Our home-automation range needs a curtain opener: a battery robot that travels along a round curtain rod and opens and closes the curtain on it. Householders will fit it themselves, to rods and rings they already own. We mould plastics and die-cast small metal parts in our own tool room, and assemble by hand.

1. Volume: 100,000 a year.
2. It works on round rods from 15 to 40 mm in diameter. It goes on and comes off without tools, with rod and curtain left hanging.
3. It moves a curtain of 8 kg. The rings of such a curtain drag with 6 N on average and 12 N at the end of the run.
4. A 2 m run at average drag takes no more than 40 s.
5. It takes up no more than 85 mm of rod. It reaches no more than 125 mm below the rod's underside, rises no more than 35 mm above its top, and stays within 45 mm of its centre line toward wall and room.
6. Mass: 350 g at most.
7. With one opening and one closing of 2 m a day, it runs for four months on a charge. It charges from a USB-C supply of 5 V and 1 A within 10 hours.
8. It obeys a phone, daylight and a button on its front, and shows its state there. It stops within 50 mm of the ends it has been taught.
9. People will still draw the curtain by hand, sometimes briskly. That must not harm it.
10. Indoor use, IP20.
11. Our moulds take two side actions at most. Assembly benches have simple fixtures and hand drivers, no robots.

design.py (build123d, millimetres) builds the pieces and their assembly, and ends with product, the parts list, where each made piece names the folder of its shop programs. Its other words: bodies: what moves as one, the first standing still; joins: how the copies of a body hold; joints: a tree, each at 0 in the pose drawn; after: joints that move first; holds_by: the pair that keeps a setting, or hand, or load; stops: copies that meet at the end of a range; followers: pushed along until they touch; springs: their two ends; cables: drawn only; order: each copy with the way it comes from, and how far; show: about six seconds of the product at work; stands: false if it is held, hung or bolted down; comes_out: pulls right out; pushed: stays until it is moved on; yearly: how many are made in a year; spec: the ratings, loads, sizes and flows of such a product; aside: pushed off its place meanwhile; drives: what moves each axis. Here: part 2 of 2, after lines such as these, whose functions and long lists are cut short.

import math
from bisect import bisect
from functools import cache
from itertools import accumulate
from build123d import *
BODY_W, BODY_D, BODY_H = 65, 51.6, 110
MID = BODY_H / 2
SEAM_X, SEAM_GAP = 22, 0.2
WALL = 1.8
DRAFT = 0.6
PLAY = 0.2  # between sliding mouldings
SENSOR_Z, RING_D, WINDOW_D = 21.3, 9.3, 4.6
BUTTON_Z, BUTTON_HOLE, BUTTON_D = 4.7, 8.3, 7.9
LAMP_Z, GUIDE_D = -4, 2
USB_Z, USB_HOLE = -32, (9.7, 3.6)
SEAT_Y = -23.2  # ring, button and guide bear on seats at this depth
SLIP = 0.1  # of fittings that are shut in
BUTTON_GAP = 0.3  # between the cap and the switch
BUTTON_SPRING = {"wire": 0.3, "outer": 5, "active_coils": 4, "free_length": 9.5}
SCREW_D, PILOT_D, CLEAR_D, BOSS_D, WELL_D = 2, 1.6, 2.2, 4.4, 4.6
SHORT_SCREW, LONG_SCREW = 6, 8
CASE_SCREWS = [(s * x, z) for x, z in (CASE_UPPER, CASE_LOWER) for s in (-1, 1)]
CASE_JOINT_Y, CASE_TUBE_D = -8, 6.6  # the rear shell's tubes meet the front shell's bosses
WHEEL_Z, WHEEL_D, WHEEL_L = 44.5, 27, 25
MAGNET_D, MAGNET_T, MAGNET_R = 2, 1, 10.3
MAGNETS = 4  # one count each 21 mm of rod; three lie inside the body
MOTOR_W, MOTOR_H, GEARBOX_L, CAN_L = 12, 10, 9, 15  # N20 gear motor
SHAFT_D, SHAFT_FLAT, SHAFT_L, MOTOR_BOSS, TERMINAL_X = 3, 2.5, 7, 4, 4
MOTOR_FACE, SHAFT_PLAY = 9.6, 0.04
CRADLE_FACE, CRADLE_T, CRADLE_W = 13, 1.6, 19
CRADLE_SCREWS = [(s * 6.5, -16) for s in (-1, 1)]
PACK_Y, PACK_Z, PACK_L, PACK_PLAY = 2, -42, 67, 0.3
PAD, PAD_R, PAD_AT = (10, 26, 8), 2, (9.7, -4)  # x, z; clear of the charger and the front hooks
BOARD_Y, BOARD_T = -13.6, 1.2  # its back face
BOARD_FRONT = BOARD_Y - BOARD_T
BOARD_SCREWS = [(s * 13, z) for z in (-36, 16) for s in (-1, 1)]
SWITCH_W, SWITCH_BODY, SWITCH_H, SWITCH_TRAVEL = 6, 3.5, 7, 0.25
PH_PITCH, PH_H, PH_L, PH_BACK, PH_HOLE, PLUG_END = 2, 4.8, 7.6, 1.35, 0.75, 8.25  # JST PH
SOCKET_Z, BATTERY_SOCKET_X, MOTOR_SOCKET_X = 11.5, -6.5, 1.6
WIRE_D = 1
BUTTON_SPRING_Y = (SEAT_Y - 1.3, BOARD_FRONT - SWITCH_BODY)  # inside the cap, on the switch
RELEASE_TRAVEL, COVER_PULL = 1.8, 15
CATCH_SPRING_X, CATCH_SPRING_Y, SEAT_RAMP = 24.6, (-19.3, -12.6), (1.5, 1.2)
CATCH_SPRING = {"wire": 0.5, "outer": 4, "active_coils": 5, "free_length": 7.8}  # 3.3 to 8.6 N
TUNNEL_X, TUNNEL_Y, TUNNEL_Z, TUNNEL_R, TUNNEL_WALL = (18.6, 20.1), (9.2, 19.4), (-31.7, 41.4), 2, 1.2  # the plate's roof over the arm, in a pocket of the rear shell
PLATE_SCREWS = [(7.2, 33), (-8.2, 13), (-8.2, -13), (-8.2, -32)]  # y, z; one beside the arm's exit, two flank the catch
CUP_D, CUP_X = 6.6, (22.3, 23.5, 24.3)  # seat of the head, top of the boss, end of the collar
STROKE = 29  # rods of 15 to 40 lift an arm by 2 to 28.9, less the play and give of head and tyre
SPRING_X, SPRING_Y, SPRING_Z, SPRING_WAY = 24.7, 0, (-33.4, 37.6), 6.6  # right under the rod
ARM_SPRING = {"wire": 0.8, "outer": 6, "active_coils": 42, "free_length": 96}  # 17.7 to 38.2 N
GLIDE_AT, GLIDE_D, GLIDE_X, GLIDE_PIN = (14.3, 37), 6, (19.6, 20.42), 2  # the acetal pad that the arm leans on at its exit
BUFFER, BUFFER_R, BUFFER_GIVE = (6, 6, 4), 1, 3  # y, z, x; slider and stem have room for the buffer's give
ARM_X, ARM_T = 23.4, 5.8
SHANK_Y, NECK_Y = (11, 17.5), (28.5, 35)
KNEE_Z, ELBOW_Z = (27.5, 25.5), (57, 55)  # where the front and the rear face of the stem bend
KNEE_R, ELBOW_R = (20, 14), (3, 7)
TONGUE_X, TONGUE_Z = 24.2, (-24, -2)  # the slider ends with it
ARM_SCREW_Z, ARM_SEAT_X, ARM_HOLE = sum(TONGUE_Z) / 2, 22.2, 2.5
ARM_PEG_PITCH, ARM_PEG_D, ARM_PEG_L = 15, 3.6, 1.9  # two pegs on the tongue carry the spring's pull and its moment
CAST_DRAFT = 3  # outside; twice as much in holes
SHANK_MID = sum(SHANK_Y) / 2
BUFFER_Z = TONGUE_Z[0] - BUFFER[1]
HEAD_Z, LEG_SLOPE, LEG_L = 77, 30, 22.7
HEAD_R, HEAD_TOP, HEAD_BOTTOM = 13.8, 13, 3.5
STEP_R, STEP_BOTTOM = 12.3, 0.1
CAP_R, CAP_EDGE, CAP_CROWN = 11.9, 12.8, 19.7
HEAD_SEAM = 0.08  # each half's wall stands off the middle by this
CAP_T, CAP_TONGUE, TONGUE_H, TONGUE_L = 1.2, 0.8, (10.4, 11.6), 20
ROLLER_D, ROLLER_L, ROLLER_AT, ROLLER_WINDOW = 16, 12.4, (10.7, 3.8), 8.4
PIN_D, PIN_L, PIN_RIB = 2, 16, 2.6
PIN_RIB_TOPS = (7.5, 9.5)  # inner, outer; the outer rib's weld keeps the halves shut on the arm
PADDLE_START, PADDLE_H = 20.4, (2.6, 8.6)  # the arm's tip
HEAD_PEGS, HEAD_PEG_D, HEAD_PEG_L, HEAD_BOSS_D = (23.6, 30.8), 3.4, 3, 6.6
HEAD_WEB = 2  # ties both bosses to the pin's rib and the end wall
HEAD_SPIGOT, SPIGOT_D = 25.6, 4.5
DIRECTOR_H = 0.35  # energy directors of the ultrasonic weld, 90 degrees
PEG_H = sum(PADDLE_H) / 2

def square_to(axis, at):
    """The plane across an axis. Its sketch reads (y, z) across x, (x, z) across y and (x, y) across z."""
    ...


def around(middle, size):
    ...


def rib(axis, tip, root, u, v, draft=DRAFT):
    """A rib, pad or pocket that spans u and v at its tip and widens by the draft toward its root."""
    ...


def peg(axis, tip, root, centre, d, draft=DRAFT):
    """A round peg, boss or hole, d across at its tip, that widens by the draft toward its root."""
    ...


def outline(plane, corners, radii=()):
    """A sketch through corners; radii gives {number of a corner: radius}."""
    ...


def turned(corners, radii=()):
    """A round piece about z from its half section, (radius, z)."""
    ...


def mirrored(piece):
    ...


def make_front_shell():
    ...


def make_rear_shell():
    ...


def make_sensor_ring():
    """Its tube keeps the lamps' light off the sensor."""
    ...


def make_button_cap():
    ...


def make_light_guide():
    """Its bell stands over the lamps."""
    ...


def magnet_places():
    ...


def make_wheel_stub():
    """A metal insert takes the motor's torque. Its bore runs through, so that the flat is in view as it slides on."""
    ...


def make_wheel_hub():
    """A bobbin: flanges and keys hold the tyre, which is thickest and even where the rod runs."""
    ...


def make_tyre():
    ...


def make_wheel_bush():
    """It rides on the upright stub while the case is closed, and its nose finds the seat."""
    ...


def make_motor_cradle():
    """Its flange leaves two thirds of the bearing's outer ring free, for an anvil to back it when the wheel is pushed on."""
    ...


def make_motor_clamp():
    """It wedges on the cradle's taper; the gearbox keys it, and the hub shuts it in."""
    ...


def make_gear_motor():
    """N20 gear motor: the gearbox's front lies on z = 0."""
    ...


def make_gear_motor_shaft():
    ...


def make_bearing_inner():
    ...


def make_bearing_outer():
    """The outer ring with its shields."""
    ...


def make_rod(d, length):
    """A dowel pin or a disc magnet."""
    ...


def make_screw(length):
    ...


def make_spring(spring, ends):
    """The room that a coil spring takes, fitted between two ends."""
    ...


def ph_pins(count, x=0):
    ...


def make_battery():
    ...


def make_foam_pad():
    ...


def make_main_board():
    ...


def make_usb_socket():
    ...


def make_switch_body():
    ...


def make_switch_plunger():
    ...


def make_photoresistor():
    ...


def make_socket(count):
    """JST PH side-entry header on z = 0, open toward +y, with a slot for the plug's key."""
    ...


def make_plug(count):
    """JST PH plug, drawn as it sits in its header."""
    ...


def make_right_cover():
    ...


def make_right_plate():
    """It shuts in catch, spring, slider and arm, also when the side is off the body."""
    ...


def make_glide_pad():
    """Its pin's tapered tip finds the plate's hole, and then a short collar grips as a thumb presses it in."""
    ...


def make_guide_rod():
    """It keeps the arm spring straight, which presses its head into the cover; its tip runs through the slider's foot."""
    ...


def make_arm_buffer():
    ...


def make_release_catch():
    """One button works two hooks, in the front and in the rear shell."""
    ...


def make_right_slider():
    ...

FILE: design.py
def on_leg(along, above):
    """(y, z) in the body of a place on the head's rear leg."""
    c, s = math.cos(math.radians(LEG_SLOPE)), math.sin(math.radians(LEG_SLOPE))
    return along * c + above * s, HEAD_Z - along * s + above * c


def leg_at_y(y, above):
    slope = math.radians(LEG_SLOPE)
    return on_leg((y - above * math.sin(slope)) / math.cos(slope), above)


@cache
def make_right_arm():
    inner, outer = around(ARM_X, ARM_T)
    corners = [(SHANK_Y[0], TONGUE_Z[0]), (SHANK_Y[1], TONGUE_Z[0]), (SHANK_Y[1], KNEE_Z[1]), (NECK_Y[1], ELBOW_Z[1]), leg_at_y(NECK_Y[1], PADDLE_H[1]),
               on_leg(PADDLE_START, PADDLE_H[1]), on_leg(PADDLE_START, PADDLE_H[0]), leg_at_y(NECK_Y[0], PADDLE_H[0]), (NECK_Y[0], ELBOW_Z[0]), (SHANK_Y[0], KNEE_Z[0])]
    profile = outline(square_to("x", ARM_X), corners, {0: 1, 1: 1, 2: KNEE_R[1], 3: ELBOW_R[1], 8: ELBOW_R[0], 9: KNEE_R[0]})
    with BuildPart() as arm:
        for way in (-1, 1):
            extrude(profile, ARM_T / 2, dir=(way, 0, 0), taper=CAST_DRAFT)
        add(rib("x", TONGUE_X, outer + 1, (0, NECK_Y[0]), (TONGUE_Z[0] - 1, TONGUE_Z[1] + 0.1), 2 * CAST_DRAFT), mode=Mode.SUBTRACT)  # the tongue
        for along in HEAD_PEGS:
            for face, end in ((inner, inner - HEAD_PEG_L), (outer, outer + HEAD_PEG_L)):
                add(peg("x", face, end, on_leg(along, PEG_H), HEAD_PEG_D - SLIP, -CAST_DRAFT))
        fillet(arm.edges().filter_by(GeomType.CIRCLE).filter_by(lambda edge: math.isclose(2 * edge.radius, HEAD_PEG_D - SLIP, abs_tol=0.01)), 0.5)
        for z in around(ARM_SCREW_Z, ARM_PEG_PITCH):
            add(peg("x", TONGUE_X, TONGUE_X + ARM_PEG_L, (SHANK_MID, z), ARM_PEG_D, -CAST_DRAFT))
        for start, end, d in ((ARM_SEAT_X, inner, BOSS_D - 0.4), (ARM_X, ARM_SEAT_X, ARM_HOLE), (ARM_X, TONGUE_X, ARM_HOLE)):
            add(peg("x", start, end, (SHANK_MID, ARM_SCREW_Z), d, 2 * CAST_DRAFT), mode=Mode.SUBTRACT)
    return arm.part


def lift(rod):
    """How far a rod of this diameter, lying on the wheel, lifts the arms."""
    slope = math.cos(math.radians(LEG_SLOPE))
    return WHEEL_Z + WHEEL_D / 2 + rod / 2 + (rod / 2 + ROLLER_D / 2 - ROLLER_AT[1]) / slope - HEAD_Z


def make_left_cover():
    return mirrored(make_right_cover())


def make_left_plate():
    return mirrored(make_right_plate())


def make_left_slider():
    return mirrored(make_right_slider())


def make_left_arm():
    return mirrored(make_right_arm())


# Heads. A leg is drawn level, along +y, and then tilted down.

def tilted(shape):
    return shape.rotate(Axis.X, -LEG_SLOPE)


def bent(section, length=LEG_L, round_ends=True):
    """A half section (x, height) led over the bend and down both legs, and round their ends."""
    with BuildPart() as leg:
        extrude(section, length, dir=(0, 1, 0))
        if round_ends:
            revolve(Pos(0, length) * section, Axis((0, length, 0), (0, 0, 1)), 90)
    with BuildPart() as part:
        revolve(tilted(section), Axis.X, 2 * LEG_SLOPE)
        add([tilted(leg.part), tilted(leg.part).mirror(Plane.XZ)])
    return part.part


def on_both_legs(shape):
    return [tilted(shape), tilted(shape).mirror(Plane.XZ)]


def head_room(inset):
    """The room in a head half, inset from its outside and open at the top."""
    r, step, floor, ledge = HEAD_R - inset, STEP_R - inset, STEP_BOTTOM + 0.9 * inset, HEAD_BOTTOM + 0.9 * inset
    return bent(outline(Plane.XZ, [(0, floor), (step - 0.2, floor + 0.45), (step, ledge - 0.3), (r, ledge), (r, 3 * HEAD_TOP), (0, 3 * HEAD_TOP)]))


def roller_window():
    return rib("x", ROLLER_WINDOW, -1, around(ROLLER_AT[0], ROLLER_L + 0.4), (-6, ROLLER_AT[1]))


def arm_slot():
    """Where the arm's neck passes into the rear leg."""
    y, z = leg_at_y(NECK_Y[0] - 0.1, PADDLE_H[1] + 0.1)
    far = on_leg(LEG_L + HEAD_R + 6, PADDLE_H[1] + 0.1)
    with BuildPart() as slot:
        extrude(outline(square_to("x", -1), [(u, v - HEAD_Z) for u, v in ((y, z), far, (far[0], ELBOW_Z[1]), (y, ELBOW_Z[1]))]), 1 + ARM_T / 2 + 0.05, dir=(1, 0, 0))
    return slot.part


def head_boss(along, face, d=HEAD_BOSS_D):
    """A cored boss from the side wall, tied to the floor."""
    with BuildPart() as boss:
        add([peg("x", face, HEAD_R, (along, PEG_H), d), rib("x", face, HEAD_R, around(along, 3.4), (0, PEG_H))])
    return boss.part


@cache
def head_half():
    """What both halves share, drawn as the right one."""
    section = [(0, STEP_BOTTOM), (STEP_R - 0.2, STEP_BOTTOM + 0.45), (STEP_R, HEAD_BOTTOM - 0.2), (HEAD_R, HEAD_BOTTOM), (HEAD_R, HEAD_TOP - 0.1), (CAP_R, HEAD_TOP), (0, HEAD_TOP)]
    along, above = ROLLER_AT
    face = ARM_T / 2 + 0.05
    with BuildPart() as inside:
        for s, top in zip((-1, 1), PIN_RIB_TOPS):  # ribs that hold the pin
            add(on_both_legs(rib("x", 0, HEAD_R, around(along + s * (ROLLER_L / 2 + 0.3 + PIN_RIB / 2), PIN_RIB), (0, top))))
        add([tilted(head_boss(at, face)) for at in HEAD_PEGS])
        add(tilted(rib("x", face, HEAD_R, (along + PIN_L / 2, LEG_L + HEAD_R), around(PEG_H, HEAD_WEB))))
        add(tilted(head_boss(HEAD_SPIGOT, 0, SPIGOT_D + 2)).mirror(Plane.XZ))
        add(head_room(WALL / 2), mode=Mode.INTERSECT)
    with BuildPart() as half:
        add(bent(outline(Plane.XZ, section, {1: 0.7, 3: 0.9, 4: 1})))
        add(head_room(WALL), mode=Mode.SUBTRACT)
        add(rib("x", -1, HEAD_SEAM, around(0, BODY_H), around(0, BODY_H), 0), mode=Mode.SUBTRACT)
        add([*on_both_legs(roller_window()), arm_slot()], mode=Mode.SUBTRACT)
        add(inside.part)
        floor, low, high = CAP_R + CAP_TONGUE + SLIP, TONGUE_H[0] - SLIP, TONGUE_H[1] + SLIP
        add(bent(outline(Plane.XZ, [(CAP_R - 1, low), (floor, low), (floor, high), (CAP_R - 1, high)]), TONGUE_L + PLAY, False), mode=Mode.SUBTRACT)
        add(on_both_legs(peg("y", *around(along, PIN_L + 0.5), (0, above), PIN_D + SLIP, 0)), mode=Mode.SUBTRACT)
        for at, bottom in zip(HEAD_PEGS, (11, 7.4)):
            add(tilted(peg("x", face, bottom, (at, PEG_H), HEAD_PEG_D, -DRAFT)), mode=Mode.SUBTRACT)
            add(tilted(peg("x", face + 0.45, face, (at, PEG_H), HEAD_PEG_D - SLIP, 45)), mode=Mode.SUBTRACT)
    return half.part


def spigot_peg(tip, root, d, draft):
    return tilted(peg("x", tip, root, (HEAD_SPIGOT, PEG_H), d, draft)).mirror(Plane.XZ)


def energy_directors():
    """Ridges on the pin's ribs, under and over the pin, and round the spigot; they melt into the left half."""
    along, above = ROLLER_AT
    ridge = lambda at: [(0, at - DIRECTOR_H), (-DIRECTOR_H, at), (0, at + DIRECTOR_H)]
    with BuildPart() as ridges:
        for at, top in zip(around(along, ROLLER_L + 0.6 + PIN_RIB), PIN_RIB_TOPS):
            for low, high in ((WALL, above - PIN_D / 2 - 0.2), (above + PIN_D / 2 + 0.2, top - 0.2)):
                extrude(outline(square_to("z", low), ridge(at)), high - low, dir=(0, 0, 1))
    with BuildPart() as ring:
        revolve(outline(square_to("z", PEG_H), ridge(HEAD_SPIGOT + SPIGOT_D / 2 + 0.5)), Axis((0, HEAD_SPIGOT, PEG_H), (1, 0, 0)))
    return [*on_both_legs(ridges.part), tilted(ring.part).mirror(Plane.XZ)]


@cache
def make_head_right():
    """A hollow spigot in the front leg centres it on the left half."""
    with BuildPart() as half:
        add([head_half(), spigot_peg(-HEAD_PEG_L, 0, SPIGOT_D - 0.07, DRAFT), *energy_directors()])
        add(spigot_peg(-HEAD_PEG_L, 10.2, SPIGOT_D - 2, -DRAFT), mode=Mode.SUBTRACT)
    return half.part


@cache
def socket_half():
    with BuildPart() as half:
        add(head_half())
        add(spigot_peg(0, 9.8, SPIGOT_D, -DRAFT), mode=Mode.SUBTRACT)
    return half.part


def make_head_left():
    return mirrored(socket_half())


def cap_dome(inset, bottom):
    """The cap's half body, inset from its outside, down to bottom."""
    rise = CAP_CROWN - CAP_EDGE
    radius = (CAP_R ** 2 + rise ** 2) / (2 * rise)
    with BuildSketch(Plane.XZ) as section:
        with Locations((0, CAP_CROWN - radius)):
            Circle(radius - inset)
        with Locations((0, bottom)):
            Rectangle(CAP_R - inset, HEAD_TOP, align=Align.MIN, mode=Mode.INTERSECT)
    return bent(section.sketch)


@cache
def make_head_cap():
    inner, outer, (low, high) = CAP_R - CAP_T, CAP_R + CAP_TONGUE, TONGUE_H
    with BuildPart() as cap:
        add(cap_dome(0, CAP_EDGE - 0.6))
        add(cap_dome(CAP_T, low), mode=Mode.SUBTRACT)
        add(bent(outline(Plane.XZ, [(inner, low), (outer, low), (outer, high), (CAP_R, high), (CAP_R, CAP_EDGE - 0.3), (inner, CAP_EDGE - 0.3)]), TONGUE_L, False))
        mirror(about=Plane.YZ)
    return cap.part


@cache
def make_roller():
    r, end, bore = ROLLER_D / 2, ROLLER_L / 2, (PIN_D + PLAY) / 2 + 0.02
    half = [(r - 0.07, end - 0.2), (r - 1.4, end - 0.2), (r - 1.5, 0.8), (2.5, 0.8), (2.4, end), (bore + 0.3, end), (bore, end - 0.3)]
    return turned([(r, 0), *half, *[(x, -z) for x, z in reversed(half)]], {1: 0.4, 14: 0.4})


def facing(point, way, x_dir=None):
    """A place in the body, with a piece's z along way."""
    return Pos(0, 0, MID) * Plane(point, x_dir=x_dir, z_dir=way).location


def in_body(x, y, z):
    return [x, y, MID + z]


SIDES = {"right": 1, "left": -1}
FRONT, REAR, RIGHT = (0, -1, 0), (0, 1, 0), (1, 0, 0)
LEGS = [(s, leg) for s in SIDES.values() for leg in (-1, 1)]


def roller_axis(side, leg):
    """Middle and direction of a roller: side 1 is the right head, leg 1 the rear leg."""
    y, z = on_leg(*ROLLER_AT)
    return (side * ARM_X, leg * y, z), (0, leg * math.cos(math.radians(LEG_SLOPE)), -math.sin(math.radians(LEG_SLOPE)))


if __name__ == "__main__":
    body, wheel = Pos(0, 0, MID), facing((0, 0, WHEEL_Z), FRONT, RIGHT)
    heads = [Pos(s * ARM_X, 0, MID + HEAD_Z) for s in SIDES.values()]
    on_seat = lambda z: facing((0, SEAT_Y, z), FRONT, RIGHT)
    on_board = lambda z: facing((0, BOARD_FRONT, z), FRONT, RIGHT)
    behind_board = lambda x, z=SOCKET_Z, up=1: facing((x, BOARD_Y, z), REAR, (-up, 0, 0))
    short, long, pin, magnet = make_screw(SHORT_SCREW), make_screw(LONG_SCREW), make_rod(PIN_D, PIN_L), make_rod(MAGNET_D, MAGNET_T)
    arm_spring, catch_spring, head_left = make_spring(ARM_SPRING, SPRING_Z), make_spring(CATCH_SPRING, CATCH_SPRING_Y), make_head_left()
    assembly = Compound(children=[
        body * make_rear_shell(),  # Rear shell-1
        body * make_front_shell(),  # Front shell-1
        *[facing((x, CASE_JOINT_Y + WALL, z), REAR) * long for x, z in CASE_SCREWS],  # Case screw
        on_seat(SENSOR_Z) * make_sensor_ring(),  # Sensor ring-1
        on_seat(BUTTON_Z) * make_button_cap(),  # Button cap-1
        facing((0, BUTTON_SPRING_Y[0], BUTTON_Z), REAR) * make_spring(BUTTON_SPRING, BUTTON_SPRING_Y),  # Button spring-1
        on_seat(LAMP_Z) * make_light_guide(),  # Light guide-1
        wheel * make_motor_cradle(),  # Motor cradle-1
        *[facing((x, CRADLE_FACE, WHEEL_Z + z), FRONT) * short for x, z in CRADLE_SCREWS],  # Cradle screw
        wheel * Pos(0, 0, MOTOR_FACE) * make_gear_motor(),  # Gear motor-1
        wheel * Pos(0, 0, MOTOR_FACE) * make_gear_motor_shaft(),  # Gear motor shaft-1
        wheel * make_motor_clamp(),  # Motor clamp-1
        wheel * Pos(0, 0, -WHEEL_L / 2) * make_bearing_inner(),  # Bearing inner ring-1
        wheel * Pos(0, 0, -WHEEL_L / 2) * make_bearing_outer(),  # Bearing outer ring-1
        wheel * make_wheel_stub(),  # Wheel stub-1
        wheel * make_wheel_hub(),  # Wheel hub-1
        wheel * make_tyre(),  # Tyre-1
        *[wheel * Pos(*at, WHEEL_L / 2 - MAGNET_T) * magnet for at in magnet_places()],  # Magnet
        wheel * make_wheel_bush(),  # Wheel bush-1
        body * Pos(0, PACK_Y, PACK_Z) * make_battery(),  # Battery pack-1
        *[behind_board(s * PAD_AT[0], PAD_AT[1]) * make_foam_pad() for s in (-1, 1)],  # Foam pad
        facing((0, BOARD_Y, 0), FRONT, RIGHT) * make_main_board(),  # Main board-1
        *[facing((x, BOARD_Y, z), REAR) * short for x, z in BOARD_SCREWS],  # Board screw
        on_board(USB_Z) * make_usb_socket(),  # USB socket-1
        on_board(BUTTON_Z) * make_switch_body(),  # Switch body-1
        on_board(BUTTON_Z) * make_switch_plunger(),  # Switch plunger-1
        on_board(SENSOR_Z) * make_photoresistor(),  # Photoresistor-1
        behind_board(BATTERY_SOCKET_X) * make_socket(3),  # Battery socket-1
        behind_board(BATTERY_SOCKET_X) * make_plug(3),  # Battery plug-1
        behind_board(MOTOR_SOCKET_X, up=-1) * make_socket(2),  # Motor socket-1
        behind_board(MOTOR_SOCKET_X, up=-1) * make_plug(2),  # Motor plug-1
        body * make_right_cover(),  # Right cover-1
        body * make_left_cover(),  # Left cover-1
        body * make_right_plate(),  # Right plate-1
        body * make_left_plate(),  # Left plate-1
        *[facing((s * CUP_X[0], y, z), (-s, 0, 0)) * short for s in SIDES.values() for y, z in PLATE_SCREWS],  # Plate screw
        *[facing((s * GLIDE_X[0], *GLIDE_AT), (s, 0, 0)) * make_glide_pad() for s in SIDES.values()],  # Glide pad
        *[facing((s * TUNNEL_X[1], SHANK_MID, BUFFER_Z + BUFFER[1] / 2), (s, 0, 0), REAR) * make_arm_buffer() for s in SIDES.values()],  # Arm buffer
        *[body * Rot(0, turn, 0) * make_release_catch() for turn in (0, 180)],  # Release catch
        *[facing((s * CATCH_SPRING_X, CATCH_SPRING_Y[0], 0), REAR) * catch_spring for s in SIDES.values()],  # Catch spring
        body * make_right_slider(),  # Right slider-1
        body * make_left_slider(),  # Left slider-1
        *[body * Pos(s * SPRING_X, SPRING_Y, SPRING_Z[0]) * arm_spring for s in SIDES.values()],  # Arm spring
        *[body * Pos(s * SPRING_X, SPRING_Y, SPRING_Z[1]) * make_guide_rod() for s in SIDES.values()],  # Guide rod
        body * make_right_arm(),  # Right arm-1
        body * make_left_arm(),  # Left arm-1
        *[facing((s * ARM_SEAT_X, SHANK_MID, ARM_SCREW_Z), (-s, 0, 0)) * short for s in SIDES.values()],  # Arm screw
        *[head * make_head_right() for head in heads],  # Head right half
        *[head * head_left for head in heads],  # Head left half
        *[head * make_head_cap() for head in heads],  # Head cap
        *[facing(*roller_axis(*leg)) * make_roller() for leg in LEGS],  # Roller
        *[facing(*roller_axis(*leg)) * Pos(0, 0, -PIN_L / 2) * pin for leg in LEGS],  # Roller pin
    ])


def made(folder, material, finish="white plastic"):
    return {"folder": folder, "material": material, "finish": finish}


def bought(name, material, finish, grams):
    return {"bought": name, "material": material, "finish": finish, "grams": grams}


def copies(name, *numbers):
    return [f"{name}-{n}" for n in numbers]


def put(names, way, travel):
    return {"put": [names] if isinstance(names, str) else names, "from": list(way), "travel": travel}


def lead(finish, *points):
    return {"d": WIRE_D, "finish": finish, "through": [["body", in_body(*at), list(way)] for at, way in points]}


UP, DOWN = (0, 0, 1), (0, 0, -1)
BUTTON_TRAVEL = BUTTON_GAP + SWITCH_TRAVEL
PEAK_TORQUE = 0.24  # at the driver's current limit
PEAK_PULL = round(2000 * PEAK_TORQUE / WHEEL_D)
MAGNET_COPIES = copies("Magnet", *range(1, MAGNETS + 1))
MOTOR = "micro metal gear motor N20, 380:1, high-power winding of 3.75 ohm, 5 V 1 W, 70 rpm, 3 mm D shaft 7 long"
BEARING = "ball bearing 6702 ZZ, 15 x 21 x 4"
SWITCH = "tactile switch 6 x 6 x 7, surface mount, 1.6 N"
PLUG_Y, PLUG_IN = BOARD_Y + PH_H / 2, PLUG_END - 1.5
TERMINAL_Y, UNDER_WHEEL = GEARBOX_L + CAN_L - MOTOR_FACE + 2.4, PACK_Z + PACK_L + 3
VALLEY_Y, LANES = PACK_Y - 7, [1.1 * WIRE_D * k for k in range(-2, 3)]  # five wires lie side by side between the cells


def battery_lead(lane, x, finish):
    """From the pack's lower end; it peels out of the valley when the front shell is laid aside."""
    arch = SOCKET_Z + PLUG_END + 1.5
    return lead(finish, ((lane, VALLEY_Y + 1.2, PACK_Z + 3), (0, -0.5, 1)), ((lane, VALLEY_Y, PACK_Z + 9), UP), ((lane, VALLEY_Y, arch), UP),
                (((lane + x) / 2, (VALLEY_Y + PLUG_Y) / 2, arch + 4.3), (x - lane, PLUG_Y - VALLEY_Y, 0)), ((x, PLUG_Y, arch), DOWN), ((x, PLUG_Y, SOCKET_Z + PLUG_IN), DOWN))


def motor_lead(side, lane, x, finish):
    """Through the cradle's slot, over the pack, and in a service loop up into its plug."""
    slot, loop = side * 0.7 + 0.6, -11
    return lead(finish, ((side * TERMINAL_X, TERMINAL_Y, WHEEL_Z - 0.9), DOWN), ((slot, TERMINAL_Y + 0.6, UNDER_WHEEL + 4.5), DOWN), ((slot, CRADLE_FACE, UNDER_WHEEL), FRONT),
                ((lane, VALLEY_Y + 4, UNDER_WHEEL), FRONT), ((lane, VALLEY_Y, UNDER_WHEEL - 4), DOWN), ((lane, VALLEY_Y, loop), DOWN),
                (((lane + x) / 2, (VALLEY_Y + PLUG_Y) / 2 - 0.4, loop - 3.5), FRONT), ((x, PLUG_Y - 0.8, loop), UP), ((x, PLUG_Y, SOCKET_Z - PLUG_IN - 3), UP), ((x, PLUG_Y, SOCKET_Z - PLUG_IN), UP))


product = {
    "name": "LY-1668 smart curtain robot, rod version",
    "yearly": 100000,
    "pieces": {
        "Rear shell": made("rear_shell", "PC-ABS"),
        "Front shell": made("front_shell", "PC-ABS"),
        "Sensor ring": made("sensor_ring", "PC", "black plastic"),
        "Button cap": made("button_cap", "ABS"),
        "Button spring": made("button_spring", "spring steel", "steel"),
        "Light guide": made("light_guide", "PC", "#1c1c1e plastic"),  # smoked
        "Motor cradle": made("motor_cradle", "PA6-GF30", "black plastic"),
        "Motor clamp": made("motor_clamp", "acetal (POM)", "grey plastic"),
        "Wheel stub": made("wheel_stub", "zinc", "zinc"),
        "Wheel hub": made("wheel_hub", "PA6-GF30"),
        "Tyre": made("tyre", "silicone"),
        "Wheel bush": made("wheel_bush", "acetal (POM)"),
        "Foam pad": made("foam_pad", "foam", "dark grey foam"),
        "Main board": made("main_board", "FR4", "green plastic"),
        **{f"{hand} {piece}": made(f"{hand.lower()}_{piece}", material) for hand in ("Right", "Left")
           for piece, material in (("cover", "PC-ABS"), ("plate", "PBT-GF30"), ("slider", "acetal (POM)"))},
        **{f"{hand} arm": made(f"{hand.lower()}_arm", "aluminium A380", "white paint") for hand in ("Right", "Left")},
        "Release catch": made("release_catch", "acetal (POM)"),
        "Catch spring": made("catch_spring", "spring steel", "steel"),
        "Arm spring": made("arm_spring", "spring steel", "steel"),
        "Guide rod": made("guide_rod", "PA6-GF30", "black plastic"),
        "Glide pad": made("glide_pad", "acetal (POM)"),
        "Arm buffer": made("arm_buffer", "rubber NBR", "black rubber"),  # 80 Shore A
        "Head right half": made("head_right_half", "PC-ABS"),
        "Head left half": made("head_left_half", "PC-ABS"),
        "Head cap": made("head_cap", "PC-ABS"),
        "Roller": made("roller", "acetal (POM)"),
        "Roller pin": {"bought": f"ISO2338 {PIN_D}x{PIN_L}"},
        "Case screw": {"bought": f"TAPPING {SCREW_D}x{LONG_SCREW}"},
        **{f"{place} screw": {"bought": f"TAPPING {SCREW_D}x{SHORT_SCREW}"} for place in ("Cradle", "Board", "Plate", "Arm")},
        "Magnet": {"bought": f"MAGNET {MAGNET_D}x{MAGNET_T}", "finish": "blackened steel"},
        "Gear motor": bought(MOTOR, "steel", "zinc steel", 8.5),

        "Gear motor shaft": bought(MOTOR, "steel", "steel", 1.4),
        "Bearing inner ring": bought(BEARING, "steel", "steel", 1.3),
        "Bearing outer ring": bought(BEARING, "steel", "steel", 2),
        "Battery pack": bought("lithium-ion battery pack 1S2P 18650, 3.7 V 4000 mAh, with protection board and thermistor", "steel", "#2f6fc0 plastic", 92),
        "USB socket": bought("USB-C receptacle, upright, 16 pins, 10 high, 5 V 3 A", "stainless steel 304", "blackened steel", 0.8),
        "Switch body": bought(SWITCH, "PA6", "black plastic", 0.25),
        "Switch plunger": bought(SWITCH, "acetal (POM)", "grey plastic", 0.05),
        "Photoresistor": bought("photoresistor GL5528, 5 mm", "ceramic", "grey plastic", 0.2),
        "Battery socket": bought("JST PH header S3B-PH-K, 3 pins, 2 A", "PA6", "#e8e0c8 plastic", 0.25),
        "Battery plug": bought("JST PH plug PHR-3, 2 A", "PA6", "white plastic", 0.2),
        "Motor socket": bought("JST PH header S2B-PH-K, 2 pins, 2 A", "PA6", "#e8e0c8 plastic", 0.2),
        "Motor plug": bought("JST PH plug PHR-2, 2 A", "PA6", "white plastic", 0.15),
    },
    "bodies": {"body": ["Rear shell-1", "Front shell-1"], "wheel": ["Wheel hub-1", "Wheel stub-1", "Tyre-1", *MAGNET_COPIES, "Gear motor shaft-1", "Bearing outer ring-1"],
               "button": ["Button cap-1"], "plunger": ["Switch plunger-1"]},
    "joins": [
        ["Front shell-1", "Rear shell-1", "snap"], ["Wheel hub-1", "Wheel stub-1", "overmould"], ["Tyre-1", "Wheel hub-1", "overmould"], ["Motor clamp-1", "Motor cradle-1", "press"],
        ["Bearing outer ring-1", "Wheel hub-1", "press"], *[[magnet, "Wheel hub-1", "glue"] for magnet in MAGNET_COPIES],
        *[[name, "Main board-1", "solder"] for name in ("USB socket-1", "Switch body-1", "Photoresistor-1", "Battery socket-1", "Motor socket-1")],
        *[[f"{name} plug-1", f"{name} socket-1", "press"] for name in ("Battery", "Motor")],  # a friction lock that pulls apart by hand
        *[[pad, "Main board-1", "glue"] for pad in copies("Foam pad", 1, 2)],  # self-adhesive
        *[[f"Head right half-{n}", f"Head left half-{n}", "weld"] for n in (1, 2)],  # ultrasonic, by the energy directors on ribs and boss
    ],
    "joints": [
        {"name": "drive wheel", "type": "hinge", "on": "body", "moves": "wheel", "at": in_body(0, 0, WHEEL_Z), "axis": REAR},
        {"name": "set button", "type": "slide", "on": "body", "moves": "button", "at": in_body(0, SEAT_Y, BUTTON_Z), "axis": REAR, "range": [0, BUTTON_TRAVEL]},
        {"name": "switch", "type": "slide", "on": "body", "moves": "plunger", "at": in_body(0, BOARD_FRONT, BUTTON_Z), "axis": REAR, "range": [0, SWITCH_TRAVEL]},
    ],
    "followers": [{"joint": "switch", "between": ["Switch plunger-1", "Button cap-1"], "pushed": True}],  # the switch's own dome brings it back
    "stops": [{"joint": "set button", "at": 0, "between": ["Button cap-1", "Front shell-1"]}, {"joint": "set button", "at": BUTTON_TRAVEL, "between": ["Switch plunger-1", "Switch body-1"]}],
    "springs": [{"copy": "Button spring-1", "from": ["body", in_body(0, BUTTON_SPRING_Y[1], BUTTON_Z)], "to": ["button", in_body(0, BUTTON_SPRING_Y[0], BUTTON_Z)]}],
    # On its 5.1 V rail the motor gives 0.35 N m an ampere over 0.07 A and runs at 70 rpm (0.1 m/s along the rod) unloaded.
    # The rings of an 8 kg curtain drag with 6 N on average and 12 N at the end of the run; tyre, bush and rollers take 0.04 N m.
    # That asks 0.12 N m (0.41 A, 0.07 m/s) and, for a moment, 0.2 N m (0.64 A, 0.05 m/s), whatever the battery's charge.
    # The driver holds the current to 0.74 A, or 0.24 N m, under the 0.25 N m that the gears bear. Asleep, it lets the motor turn freely.
    # The springs press the tyre on with 34 N (rod of 15) to 72 N (rod of 40), so that the current limit comes before slip at a friction of 0.5 or more.
    "drives": [{"joint": "drive wheel", "by": ["Gear motor-1", "Gear motor shaft-1"], "rated": 0.13, "peak": PEAK_TORQUE, "speed": 420, "brake": False}],
    # Rails: USB-C 5 V 1 A, of which the charger takes 0.6 A and nothing else draws; battery 3.7 V, 1.3 A at most, through a resettable fuse of 1.5 A;
    # from the battery, 5.1 V 0.74 A by a step-up converter to the motor's driver, and 3.3 V 0.1 A by the regulator to controller, radio and sensors.
    # A suppressor diode holds the motor's rail under 9 V when a hand pulls the robot along and the motor generates.
    # Motor: a DRV8833 of 1.5 A with a shunt, by the two-wire lead and its 2 A plug. Battery: by the three-wire lead (plus, minus, thermistor) and its 2 A plug.
    # Hall switch, accelerometer, thermistor and set button stand on the board, on pins of the controller; the charger lights the red lamp, the radio the blue one.
    # Converter, driver and Hall switch are on only during a run, and the radio sleeps until the controller wakes it.
    # There is no stop circuit: the controller stops the motor at the taught ends, at the button, at the current limit or after a time.
    "cables": [
        *[battery_lead(*wire) for wire in zip(LANES, ph_pins(3, BATTERY_SOCKET_X), ("red plastic", "black plastic", "yellow plastic"))],
        *[motor_lead(*wire) for wire in zip((-1, 1), LANES[3:], ph_pins(2, MOTOR_SOCKET_X), ("red plastic", "black plastic"))],
    ],
    # The rear shell stays on its back with battery and bush in it; the front shell, in which all is screwed or shut in, is turned over onto it.
    # The hub is moulded onto the stub and the tyre onto the hub, not pushed on, and both plugs hang on their leads and go in while the front shell lies beside the rear one
    "order": [
        put("Rear shell-1", REAR, 30),
        {"group": "drive", "steps": [
            put("Motor cradle-1", REAR, 30), put(["Bearing inner ring-1", "Bearing outer ring-1"], FRONT, 20), put(["Gear motor-1", "Gear motor shaft-1"], FRONT, 25), put("Motor clamp-1", FRONT, 30),
            {"group": "wheel", "steps": [put("Wheel stub-1", FRONT, 30), put("Wheel hub-1", FRONT, 30), put("Tyre-1", FRONT, 30), put(MAGNET_COPIES, FRONT, 5)]}, put("@wheel", FRONT, 35)]},
        put("@drive", FRONT, 40), put(copies("Cradle screw", 1, 2), FRONT, 40), put("Wheel bush-1", FRONT, 10), put("Battery pack-1", FRONT, 30),
        {"group": "front", "steps": [
            put("Front shell-1", FRONT, 30), put(["Sensor ring-1", "Light guide-1", "Button cap-1"], REAR, 40), put("Button spring-1", REAR, 40),
            {"group": "board", "steps": [
                put("Main board-1", REAR, 10), put(["Switch body-1", "Switch plunger-1"], FRONT, 10), put(["USB socket-1", "Photoresistor-1"], FRONT, 10),
                put(["Battery socket-1", "Motor socket-1"], REAR, 10)]},
            put("@board", REAR, 40), put(copies("Board screw", 1, 2, 3, 4), REAR, 30), put(copies("Foam pad", 1, 2), REAR, 30), put("Battery plug-1", UP, 9), put("Motor plug-1", DOWN, 9)]},
        put("@front", FRONT, 40), put(copies("Case screw", 1, 2, 3, 4), REAR, 45),
    ],
    "show": [
        {"move": {"right release": RELEASE_TRAVEL, "left release": RELEASE_TRAVEL}, "seconds": 0.3},  # the sides come off, to be hung on the rod
        {"move": {"right cover": COVER_PULL, "left cover": COVER_PULL}, "seconds": 0.7},
        {"move": {"right arm": STROKE, "left arm": STROKE}, "seconds": 0.8},
        {"move": {"right cover": 0, "left cover": 0}, "seconds": 0.7},
        {"move": {"right release": 0, "left release": 0}, "seconds": 0.2},
        {"move": {"right arm": round(lift(25), 1), "left arm": round(lift(25), 1)}, "seconds": 0.6},  # the springs close on a 25 mm rod
        {"move": {"set button": BUTTON_TRAVEL - 0.05}, "seconds": 0.2},
        {"move": {"set button": 0}, "seconds": 0.2},
    ],
    "stands": False,  # it hangs on the rod
    "spec": {
        "grams": 300, "volts": 3.7, "watts": 1, "ip": 20, "size": [None, None, 152],
        # At the current limit, a curtain ring presses on a head or a cover with the whole pull, and the rod on the wheel with both springs.
        "loads": [
            {"on": "Head right half-1", "newtons": PEAK_PULL, "way": [-1, 0, 0], "at": in_body(ARM_X + HEAD_R, 0, HEAD_Z + 9)},
            {"on": "Left cover-1", "newtons": PEAK_PULL, "way": [1, 0, 0], "at": in_body(-BODY_W / 2, 0, 0)},
            {"on": "Tyre-1", "newtons": 72, "way": [0, 0, -1], "at": in_body(0, 0, WHEEL_Z + WHEEL_D / 2)},
            {"joint": "drive wheel", "newton_metres": PEAK_TORQUE},
        ],
    },
}

# Each side: a cover that pulls off, with its catch, and an arm that slides in it on silicone grease, with two rollers.
for n, (hand, s) in enumerate(SIDES.items(), 1):
    cover, plate, slider, arm = (f"{hand.title()} {piece}-1" for piece in ("cover", "plate", "slider", "arm"))
    catch, inward, outward = f"Release catch-{n}", (-s, 0, 0), (s, 0, 0)
    plate_screws, (arm_screw, rod, pad, buffer) = copies("Plate screw", *range(4 * n - 3, 4 * n + 1)), (f"{name}-{n}" for name in ("Arm screw", "Guide rod", "Glide pad", "Arm buffer"))
    rollers = {f"{hand} {place} roller": (2 * n - 1 + k, *roller_axis(s, leg)) for k, (place, leg) in enumerate((("front", -1), ("rear", 1)))}
    product["bodies"] |= {
        f"{hand} cover": [cover, plate, *plate_screws, rod, pad, buffer, f"Arm spring-{n}", f"Catch spring-{n}"],
        f"{hand} catch": [catch],
        f"{hand} arm": [arm, slider, arm_screw, f"Head right half-{n}", f"Head left half-{n}", f"Head cap-{n}", *copies("Roller pin", 2 * n - 1, 2 * n)],
        **{name: [f"Roller-{k}"] for name, (k, _, _) in rollers.items()},
    }
    product["joints"] += [
        {"name": f"{hand} cover", "type": "slide", "on": "body", "moves": f"{hand} cover", "at": in_body(s * SEAM_X, 0, 0), "axis": outward, "range": [0, COVER_PULL],
         "comes_out": True, "after": {f"{hand} release": RELEASE_TRAVEL}, "holds_by": [catch, "Front shell-1"]},
        {"name": f"{hand} release", "type": "slide", "on": f"{hand} cover", "moves": f"{hand} catch", "at": in_body(s * CATCH_SPRING_X, CATCH_SPRING_Y[0], 0), "axis": REAR, "range": [0, RELEASE_TRAVEL]},
        {"name": f"{hand} arm", "type": "slide", "on": f"{hand} cover", "moves": f"{hand} arm", "at": in_body(s * SPRING_X, SPRING_Y, 0), "axis": UP, "range": [0, STROKE]},
        *[{"name": name, "type": "hinge", "on": f"{hand} arm", "moves": name, "at": in_body(*at), "axis": way} for name, (_, at, way) in rollers.items()],
    ]
    product["joins"] += [[pad, plate, "press"], [buffer, cover, "glue"]]  # the buffer is self-adhesive
    product["stops"] += [{"joint": f"{hand} arm", "at": 0, "between": [arm, buffer]}, {"joint": f"{hand} arm", "at": STROKE, "between": [slider, cover]},
                         *[{"joint": f"{hand} release", "at": at, "between": [catch, cover]} for at in (0, RELEASE_TRAVEL)]]
    product["springs"] += [
        {"copy": f"Arm spring-{n}", "from": [f"{hand} cover", in_body(s * SPRING_X, SPRING_Y, SPRING_Z[1])], "to": [f"{hand} arm", in_body(s * SPRING_X, SPRING_Y, SPRING_Z[0])]},
        {"copy": f"Catch spring-{n}", "from": [f"{hand} cover", in_body(s * CATCH_SPRING_X, CATCH_SPRING_Y[1], 0)], "to": [f"{hand} catch", in_body(s * CATCH_SPRING_X, CATCH_SPRING_Y[0], 0)]},
    ]
    core = {"right": "centre body", "left": "body with right side"}[hand]
    product["order"] = [
        {"group": core, "steps": product["order"]},
        {"group": f"{hand} side", "steps": [
            put(cover, outward, 20), put(buffer, inward, 15),
            {"group": f"{hand} hook", "steps": [
                put(f"Head left half-{n}", (-1, 0, 0), 20), put(arm, RIGHT, 20),
                *[step for name, (k, _, way) in rollers.items()
                  for step in ({"group": name, "steps": [put(f"Roller-{k}", way, 20), put(f"Roller pin-{k}", way, 20)]}, put(f"@{name}", RIGHT, 25))],
                {"put": [f"Head cap-{n}"], "path": [[2 * CAP_TONGUE, 0, 0], [0, 0, 30]]}, put(f"Head right half-{n}", RIGHT, 20)]},
            {"group": f"{hand} sprung hook", "steps": [  # the spring is squeezed on its rod, whose tip enters the slider's foot
                {"group": f"{hand} spring set", "steps": [put(rod, UP, 90), put(f"Arm spring-{n}", DOWN, 90), put(slider, DOWN, 90)]},
                put(f"@{hand} spring set", outward, 20), put(f"@{hand} hook", inward, 20), put(arm_screw, inward, 15)]},
            put(f"@{hand} sprung hook", inward, 20),
            {"group": f"{hand} latch", "steps": [put(catch, FRONT, 10), put(f"Catch spring-{n}", inward, 15)]}, put(f"@{hand} latch", inward, 15),
            {"group": f"{hand} lid", "steps": [put(plate, inward, 15), put(pad, outward, 10)]}, put(f"@{hand} lid", inward, 20), put(plate_screws, inward, 15)]},
        put(f"@{hand} side", outward, 20),
        put(f"@{core}", inward, 20) | {"aside": {catch: [0, RELEASE_TRAVEL, 0]}},  # the body clicks on: the lugs enter, and then the front barb's ramp pushes the catch in
    ]

for turns in (2, 0):
    spins = {f"{hand} {place} roller": leg * 360 * turns * WHEEL_D / ROLLER_D for hand in SIDES for place, leg in (("front", 1), ("rear", -1))}
    product["show"].append({"move": {"drive wheel": 360 * turns, **spins}, "seconds": 2, "steady": True})
product["show"].append({"move": {"right arm": 0, "left arm": 0}, "seconds": 0.5})
